We run assembly lines where heavy parts are lifted onto fixtures by hand-guided hoists. We need a balancing hoist that travels on its own overhead rail and follows the operator's hand, complete with lifting beam and control handle.

1. It lifts 600 kg on the hook, lifting beam and chains included.
2. Lift is at least 1.8 m, at 6 m/min or more with full load. The hook may move no more than 5 mm sideways over the lift, because parts go onto dowels.
3. Duty is up to 60 full-height lifts an hour, in a dry hall at 5 to 40 °C.
4. Our gantry has M16 hangers and 5 m of free length. The hoist must travel at least 2.9 m. From the gantry's underside to the raised hook there is 1.6 m. The hoist's body may measure 750 mm across the rail. Everything together, rail included, stays under 160 kg.
5. Each station has three-phase 220 V from a 16 A outlet, with 2 kW allowed for the drive. An 8 mm air line must run the length of the rail.
6. One hand at the load controls lifting with no more than 10 N. Moving the full load along the rail takes no more than 150 N.
7. The load stays up if power fails. An emergency stop sits beside the guiding hand. Lifting stops by itself at both ends.
8. Our parts have lifting points 360 to 550 mm apart. The empty beam hangs level and can be turned freely.
9. Our own fitters do the repairs. Parts that wear must come out with ordinary tools and be easy to buy.
10. We expect 300 a year across our sites. It is a middle-priced machine; downtime costs us more than the purchase.

The maker should be an established lifting-equipment builder with machining, sheet metal, welding and electrical assembly, and suppliers for castings, forgings, extrusions, plastics, springs and electronics.

# The design

I start with the forces. 600 kg plus about 8 kg of block and hook is 6.0 kN. The hoist and its trolley bring the weight on the rail to about 670 kg, or 6.6 kN.

**One fall or two**

With one fall on a 130 mm drum, the torque is 608 kg × 9.81 × 0.065 m = 388 N m and the rope carries everything. With two falls the rope carries 2.98 kN and the drum needs 194 N m. A sheave block costs some height, but the drive stays small. I take two falls of 6.5 mm stainless rope. The drum is 20 rope diameters and the sheave, at 115 mm, nearly 18. I will ask the rope supplier for at least 15 kN breaking load, five times the pull.

A planetary reducer of 50:1, rated at 330 N m, covers the 194. At 90 % efficiency the motor gives 194 / 50 / 0.9 = 4.3 N m. A 1 kW motor at 2,000 rpm has 4.8 N m, too little to spare for acceleration and friction. The 2 kW servo has 9.55 N m. At 221 degrees a second the drum lifts the hook at 125 mm/s, or 7.5 m/min. The motor's 14 N m spring-applied brake holds 700 N m at the drum.

**Keeping the hook on one line**

The lift between the limit switches is 2,030 mm, which is 4,060 mm of rope or 9.9 turns. At 8 mm pitch, the rope on an ordinary drum would walk 80 mm along it, and the hook would follow by half of that, 40 mm. The brief allows 5. A travelling rope guide would cure it, but it bends the rope once more and wears. I let the drum travel instead. It slides on three 20 mm hardened rods while its ball nut runs along a fixed screw with 8 mm lead, the same as the groove. The rope therefore always leaves at one place, through an acetal bush of 9 mm bore.

The rods stand between a drive disc and a tail disc, on a 42 mm radius at 0, 135 and 225 degrees. Equal spacing would put two rods into the reducer's flange screws. The drum is hollow at its motor end and slides over the drive disc, so its travel costs little length.

The price is an overhang. With the hook fully up, the rope pulls about 50.5 mm outside the nearer row of bushes, and the rows stand 45 mm apart. The nearer row takes 2.98 × 95.5 / 45 = 6.3 kN. Shared by three rods and added to the torque's share, that is 2.9 kN on one rod. As a simple beam of 168 mm, the rod sees 2,900 × 61.5 × 106.5 / 168 = 113 N m, or 144 MPa. The rods turn, so most of this stress reverses every turn; their fatigue strength, with press fits and unequal sharing, must be worked out before release.

Four acetal rollers surround the drum. They leave about 5 mm above the lands between the grooves, so a slack 6.5 mm rope cannot cross a land under them.

**Body and underside**

Motor, reducer and drum lie in one line across the rail. Putting the motor beside the drum would shorten the body but widen it along the rail and hang its weight to one side of the pin. The housing is one A356 sand casting with a 10 mm web; the reducer bolts to one side and the drum's tie bars to the other. At 300 a year a pattern pays, while a die-casting tool this size would not. The covers are vacuum formed from PC-ABS, which needs only one-sided tools.

The rope's dead end hangs from a load cell on the 10 mm bottom plate. The nearer pair of screws takes 2.4 kN at 37 mm, and across the cell's hole and the spare socket's beside it that gives about 69 MPa in 6061-T6. The cell reads half the load, about 300 kg of its 500. Should it break, a 24 mm washer cannot pass the plate's 21 mm hole.

**Where the rail sits**

The motor makes the body heavier at one end; I estimate its centre of mass 57 mm from the falls. With the rail centred over the falls, the empty hoist would lean on two wheels. I set the rail 14 mm toward the motor. At full load the resultant then lies about 9 mm to the other side. With wheels 29 mm either side of the centre, the worst wheel carries 6.6 × 38 / 58 / 2 = 2.2 kN.

The rail is a 100 × 220 mm 6063 extrusion with a slot on top for the M16 hangers. Its length of 4,435 mm includes storage for the festoon's carriers. The acetal wheels run inside on bought 6204 bearings, and the hoist hangs from the trolley on a 25 mm pin that lets it swing along the rail. Across the rail it is rigid, which keeps the headroom low. The caps carry the air line on ears beside the rail.

**Hand and lifting beam**

The handle is a sleeve sliding 8 mm each way on two ball bushes. Two equal springs would leave a vague centre, so the lower spring holds a washer against a ring on the core. That spring is compressed 36.5 mm at 0.23 N/mm, or 8.4 N. Less the sleeve's 3.8 N and the upper spring's 1.5 N, about 3 N starts it down. Starting up takes about 5 N, and either end of the stroke less than 7.

The beam is a 60 × 60 × 4 mm tube. Half the load at the outermost chain hole, 307 mm out, gives 904 N m and 62 MPa. Chain holes give spans of 326, 390, 550 and 614 mm. A 3.4 kg steel block at the far end balances the handle. The hook turns on a 51104 thrust bearing.

**Wires and heat**

A festoon brings mains to a plug at the trolley. A coiled cable runs round the live fall to a slip ring in the swivel, and a straight lead goes on to the handle. Lowering 600 kg returns about 610 W after losses. The resistor is rated at 600 W, but 60 descents of 16 s an hour average about 163 W. It sits in a duct with its own fan, under the motor.

**Assembly and repair**

Tie bars, reducer and motor go onto the web first. The drive disc with its rods, the drum, the tail disc and the bearing plate follow from the front, then the electrics, bottom plate, hanger and covers. The hoist is pinned to the trolley already in the rail, then roped.

To change the rope, a fitter removes the front cover and uses the service buttons. The drum runs past its lower limit into a recess in the web until the rope can be pulled off, and four M6 screws free the end. They lie behind the tail disc, so they need a short key from the side; this access is to be tested. Bearings, the drum's bushes, circlips and switches are catalogue parts.

Pressed bearings and bushes would need a press or puller. We therefore sell the trolley wheels, drum, drive disc with its rods, tail disc, sheave, swivel body, outlet collar and handle sleeve from stock as exchange units, with their bearings or bushes already pressed in. The keeper rollers are in stock too. The axles' wheel seats are ground to 19.99 mm, so that the 6204 bearings slide off once the circlip is out; at 20.01 mm each wheel would need a puller.

**Check against the brief**

One need is missed: rail and trolley are not yet worked out for a pull across the rail. The sums and changes asked for above and below are still missing from the model that follows and hold up its release. A second need, repairs, is partly missed.

1. 600 kg: to be tested with a proof load. The calculations above cover only the drive, rods (not their fatigue), bottom plate and beam. Hook, swivel, block, housing, hanger, trolley, rail lips and wheels, these also for creep, must still be calculated. The rail's bending depends on the hanger spacing, which must be settled for each gantry.
2. Lift 2,030 mm and speed 7.5 m/min: met. Sideways movement: the bush allows 1.25 mm each way; sag under load is to be tested.
3. Duty: the resistor averages 163 of its 600 W; temperatures at 40 °C are to be tested. The life of rope, bushes and reducer at 60 lifts an hour isn't shown and needs a calculation.
4. Travel 3,220 mm, length about 4.46 m over the fittings, headroom 1,442 mm below the rail's top, which leaves 158 mm for the hangers, body about 670 mm: met. Mass: estimated at about 130 kg, to be weighed.
5. Supply by 16 A plug and breaker, motor output 4.3 N m × 193 rad/s = 0.83 kW of the 2 allowed, 8 mm air line from cap to cap: met.
6. Handle force under 7 N: met by calculation. Push: at 1 to 2 % rolling resistance, 66 to 132 N; to be tested.
7. Brake, stop button and limit switches, with a second upper switch behind the first: provided; stopping is to be tested.
8. Chain spans and free turning: met, though between two spans the chains lean by up to 8 degrees. Level hanging: to be tested. A full command on the handle tilts the empty beam by an estimated 8 degrees; a lighter sleeve with softer springs, or a lower-hung beam, must reduce this, unless the buyer agrees to it.
9. Repairs: partly missed. Rope, bearings and switches are easy to buy, but the wheels, keeper rollers and outlet bush are made to our drawings and come only from us, as do the other exchange units. With the exchange units and the sliding wheel seats, keys, spanners, circlip pliers and, for the swivel's nut pin, a hammer and punch are enough. That ties up money in spares. The need stays open: these parts must become catalogue items, or the buyer must accept exchange units, and we have no answer yet.
10. Price: not costed.

The weakest point is a pull across the rail. I estimate that at full load one side's wheels begin to lift at about 2.3 degrees toward the motor and 4.4 toward the nameplate, so operators must not drag loads sideways. A push of about 240 N is enough, so a ban alone won't do: the lifted wheels meet the roof of their chamber after 3 mm, and roof, side walls, lips, wheels and axles must be worked out for that and tested with a cross pull at full load. Thicker rail walls would add weight. With the rope wholly slack the trolley heels by about 1 degree, which the same calculation must cover. The motor cover clears the encoder by only 2 mm, too little for a vacuum-formed part; it must be made deeper, and the 750 mm leave room.

design.py (build123d, millimetres) builds the pieces and their assembly, and ends with product, the parts list, where each made piece names the folder of its shop programs. Part 1 of 5:

FILE: design.py
"""Servo balancing hoist, 600 kg on two falls, with its trolley, rail, spreader and remote handle."""

import functools
from math import atan2, cos, degrees, hypot, pi, radians, sin, sqrt, tan

from build123d import *


def polar(radius, angle):
    return radius * cos(radians(angle)), radius * sin(radians(angle))


def ring_of(radius, count, start=0):
    return [polar(radius, start + 360 * k / count) for k in range(count)]


def swung(points, angle):
    return [polar(hypot(x, y), degrees(atan2(y, x)) + angle) for x, y in points]


# The hoist's sizes count from the drum axis and the middle of the housing: x along the body, y along the rail.
AXIS_Z = 1413  # above the ends of the chains
ROPE_D = 6.5
DRUM_PITCH_D = 130
SHEAVE_PITCH_D = 115
FALL_X = 34
LIVE_Y = DRUM_PITCH_D / 2
LOAD_Y = LIVE_Y - SHEAVE_PITCH_D / 2
DEAD_Y = LIVE_Y - SHEAVE_PITCH_D
LIFT = (-10, 2020)  # from the upper to the lower limit switch
LIFT_PER_DEGREE = pi * DRUM_PITCH_D / 2 / 360
GEAR_RATIO = 50

PITCH = {3: 0.5, 4: 0.7, 5: 0.8, 6: 1, 8: 1.25, 10: 1.5, 12: 1.75, 16: 2, 20: 2.5}
TAP_DRILL = {3: 2.5, 4: 3.3, 5: 4.2, 6: 5, 8: 6.8, 10: 8.5, 12: 10.2, 16: 14}
CLEAR = {3: 3.4, 4: 4.5, 5: 5.5, 6: 6.6, 8: 9, 10: 11, 12: 13.5}
CBORE = {3: 6.5, 4: 8, 5: 10, 6: 11, 8: 15}
LEAD_IN, SEAT_PRESS, SUNK_HEAD = 0.5, 0.02, 2.24  # the head of ISO 10642, in diameters

# Housing: half outlines (y, z), from the bottom up.
HOUSING_HALF, HOUSING_WALL, HOUSING_R = 102, 7, 14
BEVEL_LONG, BEVEL_DEEP = 16, 5
FLOOR_Z, PARTING_Z, DECK_Z, EAR_Z, EAR_X = -163, 138, 205, 256, 60
FLANK = [(112, FLOOR_Z), (158, -80), (163, PARTING_Z)]
WAIST = [*FLANK, (162, 164), (133, 166), (132, DECK_Z)]
EAR = [*FLANK, (154, 176), (152, 222), (126, EAR_Z)]
DECK_T = 12
LIP_LONG, LIP_WALL = 16, 8
LIP = [(105, -152), (148, -76), (152, 135), (141, 168), (141, 217), (119, 246.4)]
LIP_OUT, KEEL_SCREW_Z = [(0, -154), *LIP], -157.9
WEB_X, WEB_FILLET = (-73, -63), 5
WEB_SLOT, WEB_SLOT_R = ((-92, 52), (167, 186)), 9
WEB_WINDOWS, WINDOW_D = [(-112, 62), (112, 62), (-114, -46), (114, -46)], 50
PAD_X, PAD_Y, PAD_Z = (-20, 88), (-98, 120), -175
HATCH_X, HATCH_Y = (-8, 80), (-74, 96)
PAD_SCREWS = [(x, y) for x in (-9, 77) for y in (-87, 109)]
HANGER_SCREWS = [(x, LOAD_Y + y) for x in (-10, 44) for y in (-57, 57)]
FIXTURE_HOLES = [(-2, LOAD_Y + y) for y in (-25, 25)]  # hold the casting on the mill; the hanger plate covers them
GLAND_X, GLAND_Y, GLAND_Z = -30, -131, 182
GLAND_FLAT = [(GLAND_X + x, GLAND_Y - 10) for x in (-14, 14)]
DECK_SIDE_HOLES = [(GLAND_Z, x) for x in (12, 34)]
COVER_SCREW_X, COVER_SCREW_Y = HOUSING_HALF + LIP_LONG / 2, (-90, -30, 30, 90)
DIN_Z, DIN_SCREW_Y = 124, (-96, 96)
EARTH_AT, BOND_AT = (-122, 124), (70, 160)
WIRE_SADDLE_X, WIRE_SADDLE_Z, WIRE_RUN_Y = (4, 66), (-40, 40), 147

# Covers: half outlines from the keel up, each corner (y, z, distance from the housing).
COVER_WALL, COVER_R, COVER_EDGE, COVER_SEAM = 3, 14, 11, 0.15
FRONT_END, FRONT_LEAN, MOTOR_END = 189, 8, 257
COVER_ROOT = [(0, -158, 0), (109, -157, 0), (153, -78, 0), (157, 138, 0), (152, 172, 0)]
COVER_BAND = [(0, -157, 18), (108, -156, 18), (152, -77, 18), (156, 138, 18), (151, 171, 18)]
FRONT_ROWS = [
    COVER_ROOT,
    COVER_BAND,
    [(0, -141, 130), (107, -129, 130), (149, -46, 100), (152, 144, 119), (149, 169, 121)],
    [(0, -138, 150), (101, -125, 150), (138, -37, 117), (142, 145, 143), (148, 168, 146)],
    [(y, z, FRONT_END + z * tan(radians(FRONT_LEAN))) for y, z in [(0, -134), (101, -117), (136, -38), (141, 143), (146, 166)]],
]
MOTOR_ROWS = [
    COVER_ROOT,
    COVER_BAND,
    [(0, -143, 150), (107, -136, 150), (149, -52, 126), (152, 130, 140), (146, 159, 142)],
    [(0, -140, 170), (101, -131, 170), (139, -45, 143), (142, 126, 162), (143, 156, 165)],
    [(y, z, MOTOR_END) for y, z in [(0, -131), (104, -115), (136, -45), (139, 100), (133, 151)]],
]
HUMP = [(146, 120), (145, 219), (122, 250)]
HUMP_RAMP = {"front": (22, 45), "motor": (26, 78)}  # where the ramp starts, and how steeply it falls
VENT_W, VENT_TILT = 4, 27
FLANK_VENTS = {  # the ends of each slot in the lower chamfers: (up the facet, from the housing)
    "front": [((-7 + 2.7 * k, 23 + 8.5 * k), (-75 + 2.7 * k, 38 + 8.5 * k)) for k in range(9)],
    "motor": [((-8 + 1.6 * k, 23 + 8.5 * k), (-80 + 1.6 * k, 27 + 8.5 * k)) for k in range(12)],
}
KEEL_VENTS = [((side * 18, 48 + 12.5 * k), (side * 88, 52 + 12.5 * k)) for side in (-1, 1) for k in range(7)]
NAMEPLATE, NAMEPLATE_AT, ADHESIVE = (104, 82, 0.3), (26, 36), 0.1

# Rail, trolley and hanger.
RAIL_X = 20  # between the falls and the hoist's own weight, so that all four wheels bear with and without a load
RAIL_Z, RAIL_W, RAIL_H, RAIL_Y = 278, 100, 220, (-965, 3470)
RAIL_SLOT, RAIL_LIP, RAIL_WALL, RAIL_CHAMBER = 30, 10, 5, 98
RAIL_HAUNCH, HAUNCH_Z = 2, (40, 58)  # thickens the wall where the lip bends it
GUIDE_D, CARRIER_NECK, CARRIER_UNDER = 27, 26, 2  # room for the extrusion's tolerance, EN 755-9
RAIL_CAP_T, RAIL_CAP_SCREWS = 4, [(x, y) for x in (-43.5, 43.5) for y in (RAIL_CHAMBER + 5, 213.5)]
TRAVEL = (-20, 3200)
WHEEL_D, WHEEL_W, WHEEL_IN, WHEEL_Y = 85, 24, 17, (-120, 120)
WHEEL_Z = RAIL_Z + RAIL_LIP + WHEEL_D / 2
WHEEL_SEAT = 22
TROLLEY_T, TROLLEY_HALF, TROLLEY_DROP, GUIDE_Y, BUFFER_LONG = 12, 186, 12, 204, 40
TETHER_HOLE = (150, 12)
PIN_Z, PIN_D = 246, 25
HANGER_T, HANGER_X, HANGER_LONG = 10, (-48, 57), 290
SWAY = (-7, 7.8)  # until the hanger plate meets the trolley
LUG_T, LUG_PLAY, LUG_TAB = 8, 0.5, 40
PIN_BOSS_D, PIN_BOSS_Z = 40, (-2.5, TROLLEY_T + 14.5)  # bears the pin against a pull across the rail
CARRIER_LONG, CARRIER_PITCH, CARRIERS, TOW_Y = 50, 62, 4, -598  # 40 stay free between the carriers when the buffer touches
CLAMP_Y = TOW_Y - (CARRIERS + 1) * CARRIER_PITCH
SADDLE_DROP, SADDLE_D = 50, 34
STOP_D, STOP_HOLE_D, STOP_UP, TOW_UP = 20, 12.5, 72, 44  # the festoon and its tow rod pass under the stops
STOP_Z, TOW_Z, TOW_LONG = RAIL_Z + STOP_UP, RAIL_Z + TOW_UP, 425
STOP_Y = [LOAD_Y + end + side * (TROLLEY_HALF + BUFFER_LONG + STOP_D / 2) for side, end in zip((-1, 1), TRAVEL)]
RAIL_EARTH = (38, CLAMP_Y - 35)
PLUG_Z, PLUG_LONG = -52, 190
HOSE_D, HOSE_R, HOSE_PITCH, HOSE_SAG = 8, 31, 44, 32  # the coiled air line beside the rail
HOSE_AT, WIRE_AT, FITTING_LONG = (92, 92), (92, 117), 24

# Drive, from the motor to the bearing plate
BEARINGS = {6003: (17, 35, 10), 6004: (20, 42, 12), 6005: (25, 47, 12), 6204: (20, 47, 14), 6804: (20, 32, 7)}
MOTOR_X, MOTOR_SQUARE, MOTOR_SPIGOT, MOTOR_SHAFT = WEB_X[0] - 104, 130, 110, 22
MOTOR_LONG, BRAKE_LONG, ENCODER_LONG = 118, 36, 23
MOTOR_SCREWS = ring_of(145 / 2, 4, 45)
REDUCER_PILOT, REDUCER_SCREWS = 110, ring_of(135 / 2, 8, 22.5)
RECESS_D, RECESS_X, SPOT_FACE_D = 131, WEB_X[1] - 3, 17  # the drum runs into the web's recess to change the rope
OUTPUT_X, OUTPUT_PILOT = WEB_X[0] + 29, 40
OUTPUT_DOWEL, *OUTPUT_SCREWS = ring_of(63 / 2, 8, 22.5)  # ISO 9409-1-63: a pin, and M6 at every 45 degrees from it
DISC_D, DRIVE_DISC_T, DRIVE_DISC_SEAT, ROD_FLOOR = 112, 22, 15, 4
ROD_FOOT_SCREW, ROD_FOOT_SUNK = 6, 0.2  # draws each rod to its socket's floor; the head lies under the face that meets the reducer
TAIL_X, TAIL_T, TAIL_SEAT, ROD_SOCKET = 146, 18, 13, 8
TAIL_SHOULDER, BEARING_FLOAT = TAIL_T - BEARINGS[6005][2], 1.5  # the reducer locates the cage; both its bearings float
ROD_D, RODS = 20, [polar(42, a) for a in (0, 135, 225)]
ROD_LONG = TAIL_X + ROD_SOCKET - OUTPUT_X - ROD_FLOOR
DRUM_LONG, DRUM_BORE, DRUM_HUB, DRUM_EXIT = 114, 114, 44, 6
GROOVE_PITCH, GROOVE_R, GROOVE_DEEP, WOUND_TURNS = 8, 3.5, 2.5, 12
DRUM_X = FALL_X - DRUM_EXIT
DRUM_ROOT_D = DRUM_PITCH_D - ROPE_D
DRUM_D = DRUM_ROOT_D + 2 * GROOVE_DEEP
# The rope leaves its groove on a bend, into a channel in the drum's face; a plate squeezes it to the channel's depth.
ANCHOR_Z, ANCHOR_BEND, ANCHOR_TURN, ANCHOR_TAIL = DRUM_EXIT + WOUND_TURNS * GROOVE_PITCH, 35, 67.5, 30
CHANNEL_W, CHANNEL_Z, ANCHOR_STEP, ANCHOR_T = 7, (ANCHOR_Z - 3, ANCHOR_Z + 2.5), 30, 5
ANCHOR_HOLES = [(x, y) for x in (38, 55) for y in (-10, 10)]
CAM_R, CAM_HALF, CAM_FOOT = 68, 30, (64, 43)  # the plate's edge works the upper limit switches; radii and angles
BUSH_D, BUSH_LONG = 23, 25
BALL_SCREW_D, BALL_NUT_D, BALL_NUT_Z, NUT_FLOAT = 25, 40, (54, 104), 0.6  # loose in its bore, the nut takes thrust only
NUT_KEY_W, NUT_KEY_LONG, NUT_KEY_FLOOR, NUT_KEYWAY = 5, 20, 17, (6, 23)  # DIN 6885; the keyway's width and top
PLATE_X, PLATE_T, PLATE_SQUARE = 168, 15, 160
PLATE_FACE = PLATE_X + PLATE_T
KEY_W, KEY_LONG, KEY_TOP = 6, 12, 12.8  # DIN 6885
TIE_R, TIE_D, TIE_SPIGOT, TIE_X = 85, 20, 12, WEB_X[1] + 2
TIE_LONG, TIES = PLATE_X - TIE_X, ring_of(TIE_R, 4)
ROLLER_PLAY = 2  # room for the acetal to grow when warm
ROLLER_D, ROLLER_BORE, ROLLER_LONG = 32, 20.4, TIE_LONG - ROLLER_PLAY
LIMIT_BODY, LIMIT_BUSH, LIMIT_HOLES = (16, 30, 28), 22, [(-10, 8), (10, 8)]
PLUNGER_D, PLUNGER_OUT, PLUNGER_ROLLER, PLUNGER_STROKE = 8, 30, (10, 3.5), 4  # it switches after 1.2
UPPER_ANGLE, UPPER_X, UPPER_Y, UPPER_R = 135, DRUM_X + CHANNEL_Z[1] + ANCHOR_T - 0.5, (16, -16), 98  # the working switch, then the final one
LOWER_ANGLE, LOWER_R = 315, 97.3  # its roller rides the land between the empty grooves
LOWER_X = FALL_X + GROOVE_PITCH * (LOWER_ANGLE / 360 + 0.5 - WOUND_TURNS)
LOWER_SEAT, LOWER_SCREWS = LOWER_X - LIMIT_BODY[0] / 2, swung([(LOWER_R + z, y) for y, z in LIMIT_HOLES], LOWER_ANGLE)
LIMIT_STRIP_T, LIMIT_SCREWS, PANEL_NUT = 3, (-20, 20), (15, 4)

# Electrics on the tray, as (y, z)
TRAY_X, TRAY_T, TRAY_HALF, TRAY_Z = 206, 2, 134, (-104, 132)
TRAY_FACE = TRAY_X + TRAY_T
POST_R = 60
POSTS = ring_of(POST_R, 4, 45)
DRIVER_Y, DRIVER_Z, DRIVER_DEEP = (-124, 41), (-40, 116), 58
DRIVER_SCREWS = [(y, z) for y in (-108, 25) for z in (-46, 122)]
SUPPLY_SIZE, SUPPLY_Z, SUPPLY_SCREWS = (129, 97, 30), (-28, 112), [(32, 52), (108, 52)]
TRAY_EARTH, TRIM_Y = (-40, 122), (44, 126)
CLINCH = {3: (4.2, 4.2), 4: (5.4, 7.9), 5: (6.4, 8.7)}  # self-clinching standoff and nuts: hole and body
FAN_Y, FAN_OUT, FAN_SCREWS = -32, 28, [(x, y) for x in (-20, 20) for y in (-20, 20)]
SERVICE_BUTTONS = [(-94 + 18 * k, -79 - 13 * k) for k in (-1, 0, 1)]  # for changing the rope, with the front cover off
BOARD_AT, BOARD_SIZE, BOARD_T, BOARD_LIFT = (88, 31), (80, 180), 1.6, 8
BOARD_SCREWS = [(x, y) for x in (-35, 35) for y in (-85, 0, 85)]
BOARD_PLUGS = {
    "supply": (32, 72), "brake": (32, 57), "contactor": (32, 42), "coil": (32, 20), "driver": (32, -20), "spare": (32, -42), "fan": (32, -56), "blower": (32, -70),
    "final": (-32, 68), "service": (-32, 46), "upper": (-32, 28), "lower": (-32, 14), "slack": (-32, -14), "heat": (-32, -28), "cell": (-32, -58),
}

# The braking resistor's duct lies under the motor, from vent to vent of its cover
DUCT, DUCT_WALL, DUCT_Y, DUCT_Z, DUCT_POST = 60, 2, (-66, 123), -98, 55
DUCT_X, DUCT_SCREW_Y, DUCT_GROMMET_Y, DUCT_GROMMET_D = WEB_X[0] - DUCT_POST - DUCT / 2, (-50, 50), 121, 16
RESISTOR_W, RESISTOR_LONG, BLOWER_LONG, BLOWER_SCREWS = DUCT - 2 * DUCT_WALL - 0.4, 170, 38, [(x, y) for x in (-25, 25) for y in (-25, 25)]

# Underside.
BASE_T = 10
BASE_Z = PAD_Z - BASE_T
OUTLET, DEAD_END = (FALL_X, LIVE_Y), (FALL_X, DEAD_Y)
COLLAR_D, COLLAR_H, COLLAR_FLOOR, COLLAR_FLANGE, SCALLOP_D = 104, 53, 18, 11, 16
COLLAR_SCREW_R, COLLAR_SCREW_ANGLES = 44, (20, 140, 260)
COLLAR_SCREWS = [polar(COLLAR_SCREW_R, a) for a in COLLAR_SCREW_ANGLES]
COLLAR_Z = BASE_Z - COLLAR_H
CLIP_ANGLE, CLIP_UP, CLIP_REACH, CLIP_RISE = -42, 17, 13, 6
COIL_SOCKET, SPARE_SOCKET, SPARE_CLIP_HOLE = (72, 12), (68, -46), (64, -12)
CELL_SCREWS, CELL_H, CELL_HUB = ring_of(17, 3, 90), 20, 20
CATCH_WASHER = (13, 24, 2.5)  # too wide for the bottom plate's hole, should the load cell break
DEAD_LUG_T, DEAD_LUG_DROP, DEAD_LUG_DOWEL, DEAD_EYE_T, DEAD_EYE_R = 20, 62, -19, 17, 16
SHACKLE_D, SHACKLE_PIN, SHACKLE_JAW, SHACKLE_REACH = 11, 14, 19, 49  # RR-C-271, 7/16 inch
SHACKLE_Z = BASE_Z - 1 - DEAD_LUG_DROP - 0.5
THIMBLE_Z = SHACKLE_Z - 2 * SHACKLE_REACH
COIL_R, COIL_CABLE_D, COIL_TURNS = COLLAR_D / 2 + CLIP_RISE, 9, 15

# Sheave block, as (y, z) from its axle.
AXLE_Z, AXLE_D = -582, 20
BLOCK = [(58, -120, 4), (75, 0, 60), (75, 84, 4)]
BLOCK_TOP, CHEEK_T, CHEEK_POCKET, POCKET_D, BOSS_D = BLOCK[-1][1], 24, 15, 128, 26
ROPE_WAY = (11, 6)
CHEEK_SCREWS = {  # size, places, depth of the counterbore
    "top": (5, [(-37, 74), (37, 74)], 12),
    "side": (4, [(-68, 44), (68, 44)], 12),
    "foot": (5, [(-49, -104), (-32, -88), (32, -88), (49, -104)], 5),
}
CHEEK_SIDE_HOLE = (-88, 10)
SEAT_D, SEAT_T, SEAT_SCREWS = 116, 4, [(x, y) for x in (-14, 14) for y in (-37.5, 10.5)]
SEAT_Z = AXLE_Z + BLOCK_TOP
SHEAVE_D, SHEAVE_RIM, SHEAVE_HUB = 124, 16, 28

# Swivel and hook.
SEAM_Z, SWIVEL_D, SWIVEL_BASE, SWIVEL_H, FORK_W = -766, 96, 21, 110, 2 * CHEEK_T + 0.6
CLEVIS_Z, CLEVIS_D, CLEVIS_BORE, CLEVIS_SEAT, CLEVIS_HEAD = -680, 20, 20.1, 37, 24
CLEVIS_CLIP_ROOM = 32
TILT, TILT_STOP, TILT_STOP_LONG = (-38, 13.4), (-16, 26), 35  # the stop keeps the block off the cable's plug
THRUST = (20, 35, 10)  # 51104
THRUST_Z, SWIVEL_SOCKET = 15, (0, 35)
SLIP_SCREWS, SLIP_LUG = [(-31, 0), (31, 0)], [(13.5, 0)]
PANEL_HOLE, SOCKET_WALL, SOCKET_BACK, SOCKET_ROOM = 12.4, 6, 7, 18
CUP_Z, CUP_H, CUP_FLOOR, CUP_SOCKETS = -793, 26.5, 6, ring_of(35, 2, 205)
FLANGE_D, FLANGE_H, FLANGE_SINK, FLANGE_SCREWS = 44, 16, 1.5, ring_of(17, 4, 45)
SPINDLE_Z, SHANK_D, SPINDLE_LONG, SPINDLE_FLAT = -856, 24, 141, 9
SPINDLE_NUT_Z = SEAM_Z + THRUST_Z + THRUST[2]
HOOK_THREAD, HOOK_PIN_UP, NUT_PIN_UP, PIN_PRESS = 40, 20, SPINDLE_NUT_Z + 19 - SPINDLE_Z, 3.98
HOOK_TOP, BOWL_Z, BOWL_R = -884, -934.7, 19
LATCH_AT = (16, 33)

# Spreader, from the load line.
BEAM, BEAM_WALL, BEAM_LONG, BEAM_TOP = 60, 4, 660, -1022
BEAM_PAD, BEAM_FOOT, BEAM_CAP_T = (230, 10), (190, 8), 8
BEAM_SCREWS = [(x, y) for x in (-72, -36, 36, 72) for y in (-20, 20)]
EYE_T, EYE_D, EYE_UP, EYE_TAB = 10, 32, (27, 35), 40
STRIP_X, STRIP_LONG, STRIP_H, STRIP_T, STRIP_PAD = 235, 180, 32, 8, (200, 4)
STRIP_HOLES, STRIP_HOLE_D, STRIP_MIDDLE_D = [(x, -STRIP_H / 2) for x in (-72, -40, 40, 72)], 14, 10
CHAIN_D, CHAIN_LINKS = 7, 8
CAP_SCREWS = [(0, -15), (0, 15)]
WEIGHT, WEIGHT_LONG, WEIGHT_R = 80, 68, 2  # 3.4 kg under the foam balance the handle

# Remote handle, from the top of its head; its front is -x.
HANDLE_X, HANDLE_Z, HANDLE_LONG = -410, -909, 313
BRACKET_T, BRACKET_W, BRACKET_ROWS, BRACKET_SIDE = 5, 70, range(-5, 5), 24
CROWN_T, CROWN_BOSS_D, CROWN_H, CROWN_SCREWS = 8, 34, 16, [(0, -12), (0, 12)]
CORE_SPIGOT, CORE_SEAT, CROWN_SEAT, FOOT_GAP, PILOT_D = 2, 7.5, 4.5, 2, 10
HEAD_X, HEAD_W, HEAD_TOP, HEAD_FOOT, HEAD_WALL, HEAD_PLATE = (-80, 62), 122, 96, 88, 3, 3.4
BAND_Z, HEAD_LOW = (-118, -69), -148
HEAD_POSTS, HEAD_POST_LONG, HEAD_BOARD_D, HEAD_BOARD_BORE = ring_of(32, 3), 100, 84, 18
HEAD_BOARD_Z = -HEAD_PLATE - HEAD_POST_LONG - BOARD_T
HEAD_SOCKET, SLEEVE_SENSOR, HAND_SENSOR = (-34, 0), (0, 17), (-35, 0)
HEAD_PLUGS = {"lead": (-31, 0), "display": (6, 32), "left key": (6, -32), "right key": (-6, 32), "stop": (-18, 0), "sleeve": (24, 18), "hand": (24, -18)}
SENSOR_BOSS, SENSOR_SINK = (14.6, 16), 0.5
DISPLAY, HEAD_BUTTONS = (36, 22), (-32, 32)
CORE_D, SLEEVE_STROKE, SLEEVE_LONG, SPRING_POCKET = 16, 8, 132, 27
SLEEVE_Z = HEAD_LOW - SLEEVE_STROKE - SLEEVE_LONG
FOOT_COLLAR_H = HANDLE_LONG + SLEEVE_Z - SLEEVE_STROKE
# The sleeve rests on a washer, which the lower spring holds against a ring on the core: 3 N start it down, 5 N up, and 7 N take it to either end
BALL_BUSH, BALL_BUSH_Z, SLEEVE_WASHER, COLLAR_RECESS = (24, 30), 38, (CORE_D + 0.2, 22, 1.5), (19.5, 5)
UPPER_SPRING_Z = SLEEVE_Z + BALL_BUSH_Z + 2 * BALL_BUSH[1]
SPRING = {"wire": 1.2, "outer": 20, "active_coils": 12, "free_length": 70, "fitted_length": SPRING_POCKET + SLEEVE_STROKE - SLEEVE_WASHER[2]}
UPPER_SPRING = {"wire": 1.2, "outer": 20, "active_coils": 17, "free_length": 51, "fitted_length": HEAD_LOW - UPPER_SPRING_Z}


def middle(span):
    return (span[0] + span[1]) / 2


def length(span):
    return span[1] - span[0]


def both_sides(half):
    """A whole outline, anticlockwise, from its right half."""
    return [*half, *[(-p[0], *p[1:]) for p in reversed(half) if p[0]]]


def inset(points, by):
    """An anticlockwise outline with each side moved inward."""
    moved = []
    for before, here, after in zip([points[-1], *points], points, [*points[1:], points[0]]):
        a, b = ((Vector(q[:2]) - Vector(p[:2])).normalized().rotate(Axis.Z, 90) for p, q in ((before, here), (here, after)))
        shift = (a + b) * (by / (1 + a.dot(b)))
        moved.append((here[0] + shift.X, here[1] + shift.Y))
    return moved


def rounded_wire(corners, radii):
    edges, ends = [], []
    for before, corner, after, r in zip([corners[-1], *corners], corners, [*corners[1:], corners[0]], radii):
        a, b = (before - corner).normalized(), (after - corner).normalized()
        half = radians(a.get_angle(b)) / 2
        ends.append((corner + a * (r / tan(half)), corner + (a + b).normalized() * (r / sin(half) - r) if r else None, corner + b * (r / tan(half))))
    for (start, crown, end), following in zip(ends, [*ends[1:], ends[0]]):
        if crown is not None:
            edges.append(Edge.make_three_point_arc(start, crown, end))
        if (following[0] - end).length > 1e-6:
            edges.append(Edge.make_line(end, following[0]))
    return Wire(edges)


def outline(points, radius=0, less=()):
    """A face through corners (x, y) or (x, y, radius), less some other faces."""
    face = Face(rounded_wire([Vector(p[:2]) for p in points], [p[2] if len(p) > 2 else radius for p in points]))
    face = face if face.normal_at().Z > 0 else -face
    return face.cut(*less).faces()[0] if less else face


def about(size, centre=0):
    return centre - size / 2, centre + size / 2


def oblong(xs, ys, radius=0, less=()):
    return outline([(xs[0], ys[0]), (xs[1], ys[0]), (xs[1], ys[1]), (xs[0], ys[1])], radius, less)


def hexagon(across_flats):
    return outline(ring_of(across_flats / sqrt(3), 6))


def slot(a, b, width):
    along = (Vector(b) - Vector(a)).normalized() * (width / 2)
    side = along.rotate(Axis.Z, 90)
    return outline([(p.X, p.Y) for p in (Vector(a) - along - side, Vector(b) + along - side, Vector(b) + along + side, Vector(a) - along + side)], width / 2)


def section(half, z, by=0, radius=HOUSING_R):
    """A symmetric rounded section at z, moved inward by so much."""
    return Pos(0, 0, z) * outline(inset(both_sides(half), by), radius)


def slab(face, z0, z1, mode=Mode.ADD, plane=Plane.XY):
    extrude(plane.offset(z0) * face, amount=z1 - z0, dir=plane.z_dir, mode=mode)


def brick(xs, ys, zs, radius=0, mode=Mode.ADD):
    slab(oblong(xs, ys, radius), *zs, mode)


def disc(d, x=0, y=0):
    return Pos(x, y) * Face(Wire.make_circle(d / 2))


def posts(points, d, z0, z1, mode=Mode.ADD, plane=Plane.XY):
    extrude([plane.offset(z0) * disc(d, *p) for p in points], amount=z1 - z0, dir=plane.z_dir, mode=mode)


def holes(points, d, z0, z1, plane=Plane.XY):
    posts(points, d, z0, z1, Mode.SUBTRACT, plane)


def discs(points, d):
    return [disc(d, *p) for p in points]


def spun(outside, inside=None, mode=Mode.ADD):
    """Revolves about Z. Both profiles rise, as (diameter, z) or (diameter, z, corner radius)."""
    inside = inside or [(0, outside[0][1]), (0, outside[-1][1])]
    revolve(Plane.XZ * outline([(p[0] / 2, *p[1:]) for p in [*outside, *reversed(inside)]]), Axis.Z, mode=mode)


def stepped(z, *steps, edge=LEAD_IN):
    """A profile from z through steps of (diameter, up to), chamfered at both ends; a bore has a negative edge."""
    points = []
    for d, to in steps:
        points += [(d, z), (d, to)]
        z = to
    (d0, z0), (d1, z1) = points[0], points[-1]
    return [(d0 - 2 * edge, z0), (d0, z0 + abs(edge)), *points[1:-1], (d1, z1 - abs(edge)), (d1 - 2 * edge, z1)] if edge else points


def bored(z, *steps):
    return stepped(z, *steps, edge=-LEAD_IN)


def plain(z, *steps):
    return stepped(z, *steps, edge=0)


def tap_depths(size, thread):
    """How deep the tap and the drill go for so much full thread."""
    return thread + 1.5 * PITCH[size], thread + 3.5 * PITCH[size]


def tapped(points, size, top, thread, plane=Plane.XY, way=-1):
    """Blind tapped holes from the height top."""
    tap, drill = tap_depths(size, thread)
    holes(points, size, *sorted((top, top + way * tap)), plane)
    holes(points, TAP_DRILL[size], *sorted((top, top + way * drill)), plane)


def mouths(points, d, z, way=-1, size=LEAD_IN):
    """Chamfers the holes of diameter d that start at the height z."""
    cone = turned(sorted([(d + 2 * size, z), (d, z + way * size)], key=lambda p: p[1]))
    add([Pos(*p) * cone for p in points], mode=Mode.SUBTRACT)


def pointed(point, d, top, bottom, plane):
    """A blind hole that ends in the drill's point."""
    add(plane * (Pos(*point) * turned([(d, bottom), (d, top)], [(0, bottom - 0.3 * d), (0, top)])), mode=Mode.SUBTRACT)


def folded(base, thickness, flanges):
    """Sheet on z = 0. A flange is (start, end, up or down, face): it leaves the base on the right of that edge, on a radius of one thickness."""
    slab(base, 0, thickness)
    for start, end, way, face in flanges:
        start, end, up = Vector(start), Vector(end), Vector(0, 0, thickness)
        along = (end - start).normalized()
        hinge = Axis(start + up * (2 if way > 0 else -1), along * -way)
        revolve(Face(Wire.make_polygon([start, end, end + up, start + up])), hinge, 90)
        lying = Plane(start + up, along, (0, 0, -1)) * face
        add(Solid.extrude(lying, -up).rotate(hinge, 90))


CENTRE = [(0, 0)]
ALONG_X = Plane.YZ  # points are (y, z)
ALONG_Y = Plane.ZX  # points are (z, x)


# ---------------------------------------------------------------- housing and covers (z along the body, y up)
def saddle(grown=0, deck=0):
    """The hollow between the housing's ears."""
    (ledge_y, ledge_z), (wall_y, wall_z), (deck_y, deck_z) = WAIST[-3:]
    with BuildPart() as hollow:
        slab(outline([(150, 2 - EAR_X - grown), (270, -1 - EAR_X - grown), (270, 1 + EAR_X + grown), (150, EAR_X + grown - 2)]), -170, 170, plane=ALONG_X)
        below = [(ledge_y + 18, 140), (ledge_y + 18, ledge_z - grown), (wall_y - grown, wall_z - grown, 4), (deck_y - grown, deck_z - deck, 4)]
        slab(outline(both_sides(below)), -80, 80, Mode.SUBTRACT)
    return hollow.part


@functools.cache
def housing_skin():
    full = HOUSING_HALF - BEVEL_LONG
    with BuildPart() as skin:
        loft([section(EAR, -HOUSING_HALF, BEVEL_DEEP), section(EAR, -full), section(EAR, full), section(EAR, HOUSING_HALF, BEVEL_DEEP)], ruled=True)
        add(saddle(), mode=Mode.SUBTRACT)
        extrude(ALONG_Y.offset(PAD_Z) * oblong(PAD_X, PAD_Y, 10), amount=40, taper=-2)
    return skin.part


@functools.cache
def housing_room():
    """Both chambers, with the cast openings of web and floor."""
    end, neck, full = HOUSING_HALF + LIP_LONG + 4, HOUSING_HALF - 4, HOUSING_HALF - BEVEL_LONG
    with BuildPart() as web:
        brick((-170, 170), (-170, 260), (WEB_X[0] - WEB_FILLET, WEB_X[1] + WEB_FILLET))
        for half, face, way in ((EAR, WEB_X[0], -1), ([*FLANK, (159, 166), (133, 168), (132, DECK_Z - DECK_T + HOUSING_WALL)], WEB_X[1], 1)):
            chamber = Solid.extrude(section(half, face, HOUSING_WALL - 0.3, 8), (0, 0, 20 * way))
            add(chamber.fillet(WEB_FILLET, chamber.edges().filter_by_position(Axis.Z, face - 1, face + 1)), mode=Mode.SUBTRACT)
        posts(TIES, 26, WEB_X[0], TIE_X)
        posts(LOWER_SCREWS, 12, WEB_X[0], LOWER_SEAT)
        holes(WEB_WINDOWS, WINDOW_D, *WEB_X)
        brick(*WEB_SLOT, about(30, middle(WEB_X)), WEB_SLOT_R, Mode.SUBTRACT)
    with BuildPart() as room:
        mouths = [section(LIP, z, LIP_WALL, 8) for z in (-end, -neck, neck, end)]
        loft([*mouths[:2], section(EAR, -full, HOUSING_WALL, 8), section(EAR, full, HOUSING_WALL, 8), *mouths[2:]], ruled=True)
        add(saddle(HOUSING_WALL + 1, DECK_T), mode=Mode.SUBTRACT)
        add(web.part, mode=Mode.SUBTRACT)
        holes(HANGER_SCREWS, 24, DECK_Z - 21, DECK_Z, ALONG_Y)
        holes(PAD_SCREWS, 18, PAD_Z, PAD_Z + 24, ALONG_Y)
        slab(oblong(HATCH_X, HATCH_Y, 8), PAD_Z - 3, FLOOR_Z + 10, plane=ALONG_Y)
    return room.part


def make_housing():
    end = HOUSING_HALF + LIP_LONG
    with BuildPart() as housing:
        add(housing_skin())
        slab(section(LIP_OUT, 0), HOUSING_HALF, end)
        slab(section(LIP_OUT, 0), -end, -HOUSING_HALF)
        add(housing_room(), mode=Mode.SUBTRACT)
        spun([(REDUCER_PILOT + 1, WEB_X[0]), (REDUCER_PILOT, WEB_X[0] + LEAD_IN), (REDUCER_PILOT, TIE_X)], mode=Mode.SUBTRACT)
        holes(REDUCER_SCREWS, CLEAR[6], *WEB_X)
        holes(CENTRE, RECESS_D, RECESS_X, TIE_X)
        holes(REDUCER_SCREWS, SPOT_FACE_D, RECESS_X, TIE_X)
        mouths(REDUCER_SCREWS, CLEAR[6], RECESS_X, size=(6 * SUNK_HEAD - CLEAR[6]) / 2)
        holes(LOWER_SCREWS, 4, WEB_X[0], LOWER_SEAT)
        holes([(y, DUCT_Z) for y in DUCT_SCREW_Y], 6, *WEB_X)
        holes(TIES, TIE_SPIGOT, WEB_X[0], TIE_X)
        holes([EARTH_AT, BOND_AT, *[(y, DIN_Z) for y in DIN_SCREW_Y]], 5, *WEB_X)
        holes(HANGER_SCREWS, 10, DECK_Z - 22, DECK_Z, ALONG_Y)
        holes(FIXTURE_HOLES, TAP_DRILL[10], DECK_Z - DECK_T, DECK_Z, ALONG_Y)
        tapped(PAD_SCREWS, 8, PAD_Z, 15, ALONG_Y, 1)
        holes([(x, y) for x in (-COVER_SCREW_X, COVER_SCREW_X) for y in COVER_SCREW_Y], 5, LIP[-1][1] - LIP_WALL - 1, EAR_Z, ALONG_Y)
        holes([(x, 0) for x in (-COVER_SCREW_X, COVER_SCREW_X)], 5, FLOOR_Z, LIP[0][1] + LIP_WALL + 1, ALONG_Y)
        slab(slot(*GLAND_FLAT, 20), GLAND_Z - 15, DECK_Z, Mode.SUBTRACT, ALONG_Y)
        holes([(GLAND_Z, GLAND_X)], 20, GLAND_Y, GLAND_Y + 12, ALONG_X)
        holes(DECK_SIDE_HOLES, 5, GLAND_Y - 3, GLAND_Y + 12, ALONG_X)
    return housing.part


def cover_row(half, wall):
    whole = both_sides(half)
    back = wall if half in (FRONT_ROWS[-1], MOTOR_ROWS[-1]) else wall / 4 if half[0][2] > COVER_BAND[0][2] else 0
    lean = tan(radians(FRONT_LEAN)) if half is FRONT_ROWS[-1] else 0
    return rounded_wire([Vector(*p, q[2] - back + lean * (p[1] - q[1])) for p, q in zip(inset(whole, wall), whole)], [COVER_R - wall] * len(whole))


@functools.cache
def cover_body(which, wall=0):
    """A cover's outside or, with its wall, the room inside it."""
    start, fall = HUMP_RAMP[which]
    with BuildPart() as hump:
        loft([section(HUMP, 0, wall, COVER_R - wall), section(HUMP, 112, wall + 4, COVER_R - wall)], ruled=True)
        ramp = Plane((0, HUMP[-1][1], start), z_dir=(0, cos(radians(fall)), sin(radians(fall)))).offset(-wall)
        split(bisect_by=ramp, keep=Keep.BOTTOM)
        fillet(hump.faces().filter_by(ramp)[0].edges().sort_by(Axis.Y)[1:], COVER_EDGE - wall)
    with BuildPart() as body:
        add(Solid.make_loft([cover_row(half, wall) for half in {"front": FRONT_ROWS, "motor": MOTOR_ROWS}[which]], ruled=True))
        fillet(max(body.faces().filter_by(GeomType.PLANE), key=lambda f: f.area * f.normal_at().Z).edges(), COVER_EDGE - wall)
        add(hump.part)
    return body.part


def vent_plane(side):
    """Seen from outside a lower chamfer: x up the facet on the right side and down it on the left, y along the body."""
    return Plane((0, 0, 0), (sin(radians(VENT_TILT)), side * cos(radians(VENT_TILT)), 0), (side * cos(radians(VENT_TILT)), -sin(radians(VENT_TILT)), 0))


def cover(which):
    with BuildPart() as shell:
        add(cover_body(which))
        add(cover_body(which, COVER_WALL), mode=Mode.SUBTRACT)
        for side in (-1, 1):
            vents = [vent_plane(side).offset(135) * slot((side * a[0], a[1]), (side * b[0], b[1]), VENT_W) for a, b in FLANK_VENTS[which]]
            extrude(vents, amount=45, mode=Mode.SUBTRACT)
        if which == "front":
            extrude([Plane.XZ.offset(120) * slot(a, b, VENT_W) for a, b in KEEL_VENTS], amount=45, mode=Mode.SUBTRACT)
        holes([(LIP_LONG / 2, y) for y in COVER_SCREW_Y], 6, EAR_Z - 15, EAR_Z, ALONG_Y)
        holes([(LIP_LONG / 2, 0)], 6, FLOOR_Z, FLOOR_Z + 15, ALONG_Y)
    return shell.part


def make_front_cover():
    return cover("front")


def make_motor_cover():
    return cover("motor")


def plate(face, thickness):
    with BuildPart() as flat:
        slab(face, 0, thickness)
    return flat.part


def turned(outside, inside=None):
    with BuildPart() as round_piece:
        spun(outside, inside)
    return round_piece.part


NAMEPLATE_FACE = oblong(about(NAMEPLATE[0]), about(NAMEPLATE[1]), 3)


def make_nameplate():
    return plate(NAMEPLATE_FACE, NAMEPLATE[2])


# ---------------------------------------------------------------- rail, trolley and hanger
RAIL_SIDE, RAIL_IN = RAIL_W / 2, RAIL_W / 2 - RAIL_WALL
RAIL_OUTLINE = both_sides([
    (RAIL_IN, RAIL_CHAMBER), (RAIL_IN, HAUNCH_Z[1]), (RAIL_IN - RAIL_HAUNCH, HAUNCH_Z[0]), (RAIL_IN - RAIL_HAUNCH, RAIL_LIP),
    (RAIL_SLOT / 2, RAIL_LIP), (RAIL_SLOT / 2, 1), (RAIL_SLOT / 2 + 1, 0), (RAIL_SIDE - 3, 0), (RAIL_SIDE, 3),
    *[(RAIL_SIDE - deep, z + up) for z in (14, RAIL_H - 20) for deep, up in ((0, 0), (1.5, 1), (1.5, 4), (0, 5))],
    (RAIL_SIDE, RAIL_H - 1), (RAIL_SIDE - 1, RAIL_H), (9, RAIL_H), (9, RAIL_H - 8), (17, RAIL_H - 8), (17, RAIL_H - 20),  # T-slot for the gantry's M16 hangers
])
RAIL_VOID = both_sides([(RAIL_IN - 10, RAIL_CHAMBER + 5), (RAIL_IN, RAIL_CHAMBER + 15), (RAIL_IN, RAIL_H - 16), (RAIL_IN - 11, RAIL_H - 5), (22, RAIL_H - 5), (22, RAIL_H - 25)])
STOP_HOLES = [(STOP_UP, y - RAIL_Y[0]) for y in STOP_Y]
RAIL_EARTH_HOLE = [(RAIL_EARTH[1] - RAIL_Y[0], -RAIL_EARTH[0])]


def make_rail():
    with BuildPart() as rail:
        slab(outline(RAIL_OUTLINE, less=[outline(RAIL_VOID)]), 0, length(RAIL_Y))
        holes(STOP_HOLES, STOP_HOLE_D, -RAIL_SIDE, RAIL_SIDE, ALONG_X)
        holes(RAIL_EARTH_HOLE, 5, 0, RAIL_LIP, ALONG_Y)
        tapped(RAIL_CAP_SCREWS, 5, 0, 12, way=1)
        tapped(RAIL_CAP_SCREWS, 5, length(RAIL_Y), 12)
    return rail.part


CAP_EAR = [(RAIL_SIDE, HOSE_AT[1] - 16), (HOSE_AT[0] + 14, HOSE_AT[1] - 14, 12), (WIRE_AT[0] + 14, WIRE_AT[1] + 12, 12), (RAIL_SIDE, WIRE_AT[1] + 30)]
RAIL_CAP_FACE = outline([(RAIL_SIDE, 0), *CAP_EAR, (RAIL_SIDE, RAIL_H), (-RAIL_SIDE, RAIL_H), (-RAIL_SIDE, 0)], 3,
                        [*discs(RAIL_CAP_SCREWS, CLEAR[5]), disc(PANEL_HOLE, *HOSE_AT), disc(CLEAR[6], *WIRE_AT)])


def make_rail_cap():
    return plate(RAIL_CAP_FACE, RAIL_CAP_T)


STOP_LONG, STOP_BORE = 2 * RAIL_IN - 1.5, 13  # the bolt's lock nut is only run up to the wall


def make_stop_sleeve():
    return turned(plain(0, (STOP_D, STOP_LONG)), plain(0, (STOP_BORE, STOP_LONG)))


GUIDE_SEAT, AXLE_UP, TROLLEY_TOP = RAIL_Z - PIN_Z - 2, WHEEL_Z - PIN_Z, STOP_Z + 18 - PIN_Z
TROLLEY_END_HOLES = {side: [(z - PIN_Z, TROLLEY_T / 2) for z in levels] for side, levels in ((-1, (STOP_Z, TOW_Z)), (1, (STOP_Z,)))}
TROLLEY_BORES = [(y, AXLE_UP) for y in WHEEL_Y]
TROLLEY_FACE = outline(
    both_sides([(18, -28, 20), (40, -TROLLEY_DROP, 12), (GUIDE_Y + 12, -TROLLEY_DROP, 8), (GUIDE_Y + 12, GUIDE_SEAT, 2), (TROLLEY_HALF, GUIDE_SEAT, 3), (TROLLEY_HALF, TROLLEY_TOP, 3), (95, TROLLEY_TOP, 12), (45, 48, 20)]),
    less=[disc(PIN_BOSS_D + 0.2), *discs([(side * TETHER_HOLE[0], TETHER_HOLE[1]) for side in (-1, 1)], 16)])


def make_trolley_plate():
    with BuildPart() as trolley:
        slab(TROLLEY_FACE, 0, TROLLEY_T)
        holes(TROLLEY_BORES, PIN_D, 0, TROLLEY_T)
        tapped([(TROLLEY_T / 2, side * GUIDE_Y) for side in (-1, 1)], 8, GUIDE_SEAT, 14, ALONG_Y)
        for side, places in TROLLEY_END_HOLES.items():
            tapped(places, 8, side * TROLLEY_HALF, 14, ALONG_X, -side)
    return trolley.part


def make_trolley_boss():
    return turned(plain(PIN_BOSS_Z[0], (PIN_BOSS_D, PIN_BOSS_Z[1])), plain(PIN_BOSS_Z[0], (PIN_D, PIN_BOSS_Z[1])))


CIRCLIPS = {16: 15.4, 20: 19, 25: 23.9}  # snap ring SW 16, then DIN 471: shaft and groove
CIRCLIP_T, CIRCLIP_GROOVE = 1.2, 1.3
BORE_CLIPS = {40: 42.5, 47: 49.5}  # DIN 472: bore and groove
BORE_CLIP_T, BORE_GROOVE = 1.75, 1.85


def grooved(profile, *grooves):
    with BuildPart() as pin:
        spun(profile)
        for shaft, z in grooves:
            spun(plain(z, (shaft + 1, z + CIRCLIP_GROOVE)), plain(z, (CIRCLIPS[shaft], z + CIRCLIP_GROOVE)), Mode.SUBTRACT)
    return pin.part


def grooved_inside(outside, inside, bore, z):
    with BuildPart() as ring:
        spun(outside, inside)
        holes(CENTRE, BORE_CLIPS[bore], z, z + BORE_GROOVE)
    return ring.part


WHEEL_CLIP, AXLE_CLIP, AXLE_COLLAR = WHEEL_SEAT + BEARINGS[6204][2], TROLLEY_T / 2 + 0.8, 30
AXLE_GROOVES = [(20, WHEEL_CLIP), (PIN_D, -AXLE_CLIP - CIRCLIP_GROOVE), (20, -WHEEL_CLIP - CIRCLIP_GROOVE)]
AXLE_END = [(PIN_D - 0.1, WHEEL_SEAT - 1), (PIN_D - 1, WHEEL_SEAT), (19.99, WHEEL_SEAT), (19.99, WHEEL_CLIP + 4), (19, WHEEL_CLIP + 5)]  # the bearings slide off without a puller
TROLLEY_AXLE = [
    *[(d, -z) for d, z in reversed(AXLE_END)], (PIN_D - 0.1, -TROLLEY_T / 2),
    *plain(1 - TROLLEY_T / 2, (PIN_D + 0.04, TROLLEY_T / 2), (AXLE_COLLAR, WHEEL_IN - 2)), (PIN_D - 0.1, WHEEL_IN - 2), *AXLE_END]


def make_trolley_axle():
    return grooved(TROLLEY_AXLE, *AXLE_GROOVES)


WHEEL_OUT = stepped(0, (WHEEL_D, WHEEL_W), edge=1.5)
WHEEL_BORE = bored(0, (41, WHEEL_SEAT - WHEEL_IN), (BEARINGS[6204][1] - 0.08, WHEEL_W))
WHEEL_GROOVE = (BEARINGS[6204][1], WHEEL_CLIP - WHEEL_IN)


def make_trolley_wheel():
    return grooved_inside(WHEEL_OUT, WHEEL_BORE, *WHEEL_GROOVE)


LUG_X = (RAIL_X - TROLLEY_T / 2 + PIN_BOSS_Z[0] - LUG_PLAY - LUG_T, RAIL_X - TROLLEY_T / 2 + PIN_BOSS_Z[1] + LUG_PLAY)
HANGER_FACE = oblong(HANGER_X, about(HANGER_LONG), 10, [*discs(HANGER_SCREWS, CLEAR[10]), *[oblong((x - 0.1, x + LUG_T + 0.1), about(LUG_TAB + 0.4, LOAD_Y)) for x in LUG_X]])
LUG_FACE = outline(both_sides([(LUG_TAB / 2, DECK_Z + 2 - PIN_Z), (LUG_TAB / 2, DECK_Z + HANGER_T - PIN_Z), (38, DECK_Z + HANGER_T - PIN_Z), (21, 27, 24)]))


def make_hanger_plate():
    return plate(HANGER_FACE, HANGER_T)


def make_hanger_lug():
    with BuildPart() as lug:
        slab(LUG_FACE, 0, LUG_T)
        holes(CENTRE, PIN_D, 0, LUG_T)
    return lug.part


HANGER_GRIP = length(LUG_X) + LUG_T + 0.2
HANGER_PIN = stepped(-4, (32, 0), (PIN_D - 0.1, HANGER_GRIP + 5), edge=1)


def make_hanger_pin():
    return grooved(HANGER_PIN, (PIN_D, HANGER_GRIP))


# ---------------------------------------------------------------- drum and cage (z along the drum axis)
PILOT_SEAT = DRIVE_DISC_T - BEARINGS[6003][2]
DRIVE_DISC_OUT = stepped(-4, (OUTPUT_PILOT - 0.03, 0), (DISC_D, DRIVE_DISC_T))
DRIVE_DISC_BORE = bored(-4, (28, PILOT_SEAT), (BEARINGS[6003][1] - SEAT_PRESS, DRIVE_DISC_T))
ROD_PRESS, DOWEL_PRESS, DOWEL_SLIP = ROD_D - 0.03, 5.98, 6.03
ROD_SINK_D = ROD_FOOT_SCREW * SUNK_HEAD + 2 * ROD_FOOT_SUNK


def make_drive_disc():
    with BuildPart() as drive:
        spun(DRIVE_DISC_OUT, DRIVE_DISC_BORE)
        holes(RODS, ROD_PRESS, ROD_FLOOR, DRIVE_DISC_T)
        holes(RODS, CLEAR[ROD_FOOT_SCREW], 0, ROD_FLOOR)
        mouths(RODS, CLEAR[ROD_FOOT_SCREW], 0, 1, (ROD_SINK_D - CLEAR[ROD_FOOT_SCREW]) / 2)
        mouths(RODS, ROD_PRESS, DRIVE_DISC_T)
        holes(OUTPUT_SCREWS, CLEAR[6], 0, DRIVE_DISC_T)
        holes(OUTPUT_SCREWS, CBORE[6], DRIVE_DISC_SEAT, DRIVE_DISC_T)
        holes([OUTPUT_DOWEL], DOWEL_SLIP, 0, DRIVE_DISC_T)
    return drive.part


TAIL_OUT = stepped(0, (DISC_D, TAIL_T))
TAIL_BORE = bored(0, (42, TAIL_SHOULDER), (BEARINGS[6005][1] - SEAT_PRESS, TAIL_T))
ROD_SLIP = ROD_D + 0.03


def make_tail_disc():
    with BuildPart() as tail:
        spun(TAIL_OUT, TAIL_BORE)
        holes(RODS, ROD_SLIP, 0, ROD_SOCKET)
        mouths(RODS, ROD_SLIP, 0, 1)
        holes(RODS, CLEAR[8], 0, TAIL_T)
        holes(RODS, CBORE[8], TAIL_SEAT, TAIL_T)
    return tail.part


DRIVE_ROD, ROD_FOOT_THREAD = stepped(0, (ROD_D, ROD_LONG), edge=1), 13


def make_drive_rod():
    with BuildPart() as rod:
        spun(DRIVE_ROD)
        tapped(CENTRE, ROD_FOOT_SCREW, 0, ROD_FOOT_THREAD, way=1)
        tapped(CENTRE, 8, ROD_LONG, 16)
    return rod.part


DRUM_OUT = stepped(0, (DRUM_D, DRUM_LONG), edge=2)
DRUM_IN = bored(0, (DRUM_BORE, DRUM_HUB), (BALL_NUT_D + NUT_FLOAT, DRUM_LONG))
NUT_GROOVES = (BALL_NUT_Z[0] - BORE_GROOVE, BALL_NUT_Z[1])
ANCHOR_SCREWS = swung(ANCHOR_HOLES, ANCHOR_TURN)
ANCHOR_SEAT = Rot(0, 0, ANCHOR_TURN) * oblong((ANCHOR_STEP, ANCHOR_STEP + 44), about(DRUM_D + 20), 12)


def channel(out, start, end):
    """Three corners of the rope's way to its anchor, so far outside its middle."""
    radius, centre = ANCHOR_BEND + out, DRUM_PITCH_D / 2 - ANCHOR_BEND
    (x, y), = swung([(radius, end - centre * cos(radians(ANCHOR_TURN + 90)))], ANCHOR_TURN)
    return [(centre + radius, start), (centre + radius, radius * tan(radians(ANCHOR_TURN / 2)), radius), (centre + x, y)]


CHANNEL = outline([*channel(CHANNEL_W / 2, -CHANNEL_W, ANCHOR_TAIL + 5), *reversed(channel(-CHANNEL_W / 2, -CHANNEL_W, ANCHOR_TAIL + 5))], 3.4)

def make_drum():
    centre = DRUM_ROOT_D / 2 + GROOVE_R
    turn = Solid.sweep(Plane.XZ * disc(2 * GROOVE_R, centre), Wire([Edge.make_helix(GROOVE_PITCH, GROOVE_PITCH, centre)]), is_frenet=True).rotate(Axis.Z, 90)
    with BuildPart() as drum:
        spun(DRUM_OUT, DRUM_IN)
        for k in range(-2, WOUND_TURNS + 2):
            add(Pos(0, 0, DRUM_EXIT + (k + 0.25) * GROOVE_PITCH) * turn, mode=Mode.SUBTRACT, clean=False)
        holes(RODS, BUSH_D, DRUM_HUB, DRUM_LONG)
        mouths(RODS, BUSH_D, DRUM_HUB, 1)
        mouths(RODS, BUSH_D, DRUM_LONG)
        for z in NUT_GROOVES:
            holes(CENTRE, BORE_CLIPS[BALL_NUT_D], z, z + BORE_GROOVE)
        brick((0, NUT_KEYWAY[1]), about(NUT_KEYWAY[0]), (DRUM_HUB, DRUM_LONG), mode=Mode.SUBTRACT)
        slab(ANCHOR_SEAT, CHANNEL_Z[1], DRUM_LONG, Mode.SUBTRACT)
        slab(CHANNEL, CHANNEL_Z[0], DRUM_LONG, Mode.SUBTRACT)
        tapped(ANCHOR_SCREWS, 6, CHANNEL_Z[1], 12)
    return drum.part


CAM_END = polar(*CAM_FOOT)
ROPE_CLAMP_FACE = outline([(x, side * y) for side in (-1, 1) for x, y in [(ANCHOR_STEP + 1, CAM_END[1]), CAM_END, polar(CAM_R, CAM_HALF), polar(2 * CAM_R, CAM_HALF)][::-side]],
                          less=[disc(5 * CAM_R).cut(disc(2 * CAM_R)).faces()[0], *discs(ANCHOR_HOLES, CLEAR[6])])


def make_rope_clamp():
    return plate(ROPE_CLAMP_FACE, ANCHOR_T)


TIE_BAR = stepped(-27, (10, -8), (TIE_SPIGOT - 0.03, 0), (TIE_D, TIE_LONG), (TIE_SPIGOT - 0.03, TIE_LONG + 11), (10, TIE_LONG + 30), edge=1)


def make_tie_bar():
    return turned(TIE_BAR)


def make_keeper_roller():
    return turned(plain(0, (ROLLER_D, ROLLER_LONG)), plain(0, (ROLLER_BORE, ROLLER_LONG)))


SPACER_X, SPACER_JOURNAL = TAIL_X + TAIL_SHOULDER - BEARING_FLOAT, BEARINGS[6005][2] + 2 * BEARING_FLOAT
SPACER_LONG = PLATE_X - SPACER_X
SPACER_OUT, SPACER_IN = stepped(0, (BEARINGS[6005][0] - 0.01, SPACER_JOURNAL), (30, SPACER_LONG), edge=0.3), bored(0, (20.03, SPACER_LONG))


def make_bearing_spacer():
    return turned(SPACER_OUT, SPACER_IN)


PLATE_OUTLINE = oblong(about(PLATE_SQUARE), about(PLATE_SQUARE), 20)
PLATE_TIES, PLATE_POSTS, PLATE_BORE = ring_of(TIE_R, 4, 45), ring_of(POST_R, 4), 20.03


def make_bearing_plate():
    with BuildPart() as end_plate:
        slab(PLATE_OUTLINE, 0, PLATE_T)
        holes(CENTRE, PLATE_BORE, 0, PLATE_T)
        mouths(CENTRE, PLATE_BORE, 0, 1)
        brick((0, KEY_TOP), about(KEY_W), (0, PLATE_T), mode=Mode.SUBTRACT)
        holes(PLATE_TIES, TIE_SPIGOT, 0, PLATE_T)
        mouths(PLATE_TIES, TIE_SPIGOT, 0, 1)
        holes(PLATE_POSTS, 5, 0, PLATE_T)
        tapped([(PLATE_T / 2, x) for x in LIMIT_SCREWS], 5, PLATE_SQUARE / 2, 10, ALONG_Y)
    return end_plate.part


LIMIT_STRIP_FACE = oblong((UPPER_X - 13, PLATE_FACE), about(60), 4, [
    *discs([(UPPER_X, y) for y in UPPER_Y], PANEL_HOLE), *discs([(PLATE_X + PLATE_T / 2, y) for y in LIMIT_SCREWS], CLEAR[5])])


def make_limit_strip():
    return plate(LIMIT_STRIP_FACE, LIMIT_STRIP_T)


# ---------------------------------------------------------------- electrics
def shifted(points, by):
    return [(x + by[0], y + by[1]) for x, y in points]


TRAY_M3 = shifted(BOARD_SCREWS, BOARD_AT)
TRAY_BASE = outline([(-106, TRAY_Z[0], 5), (106, TRAY_Z[0], 5), (TRAY_HALF, -45, 5), (TRAY_HALF, TRAY_Z[1], 8), (-TRAY_HALF, TRAY_Z[1], 8), (-TRAY_HALF, -45, 5)],
                    less=[*discs(POSTS, CLEAR[5]), *discs(SERVICE_BUTTONS, PANEL_HOLE), *discs(TRAY_M3, CLINCH[3][0]), *discs(DRIVER_SCREWS, CLINCH[4][0]), disc(CLINCH[5][0], *TRAY_EARTH)])
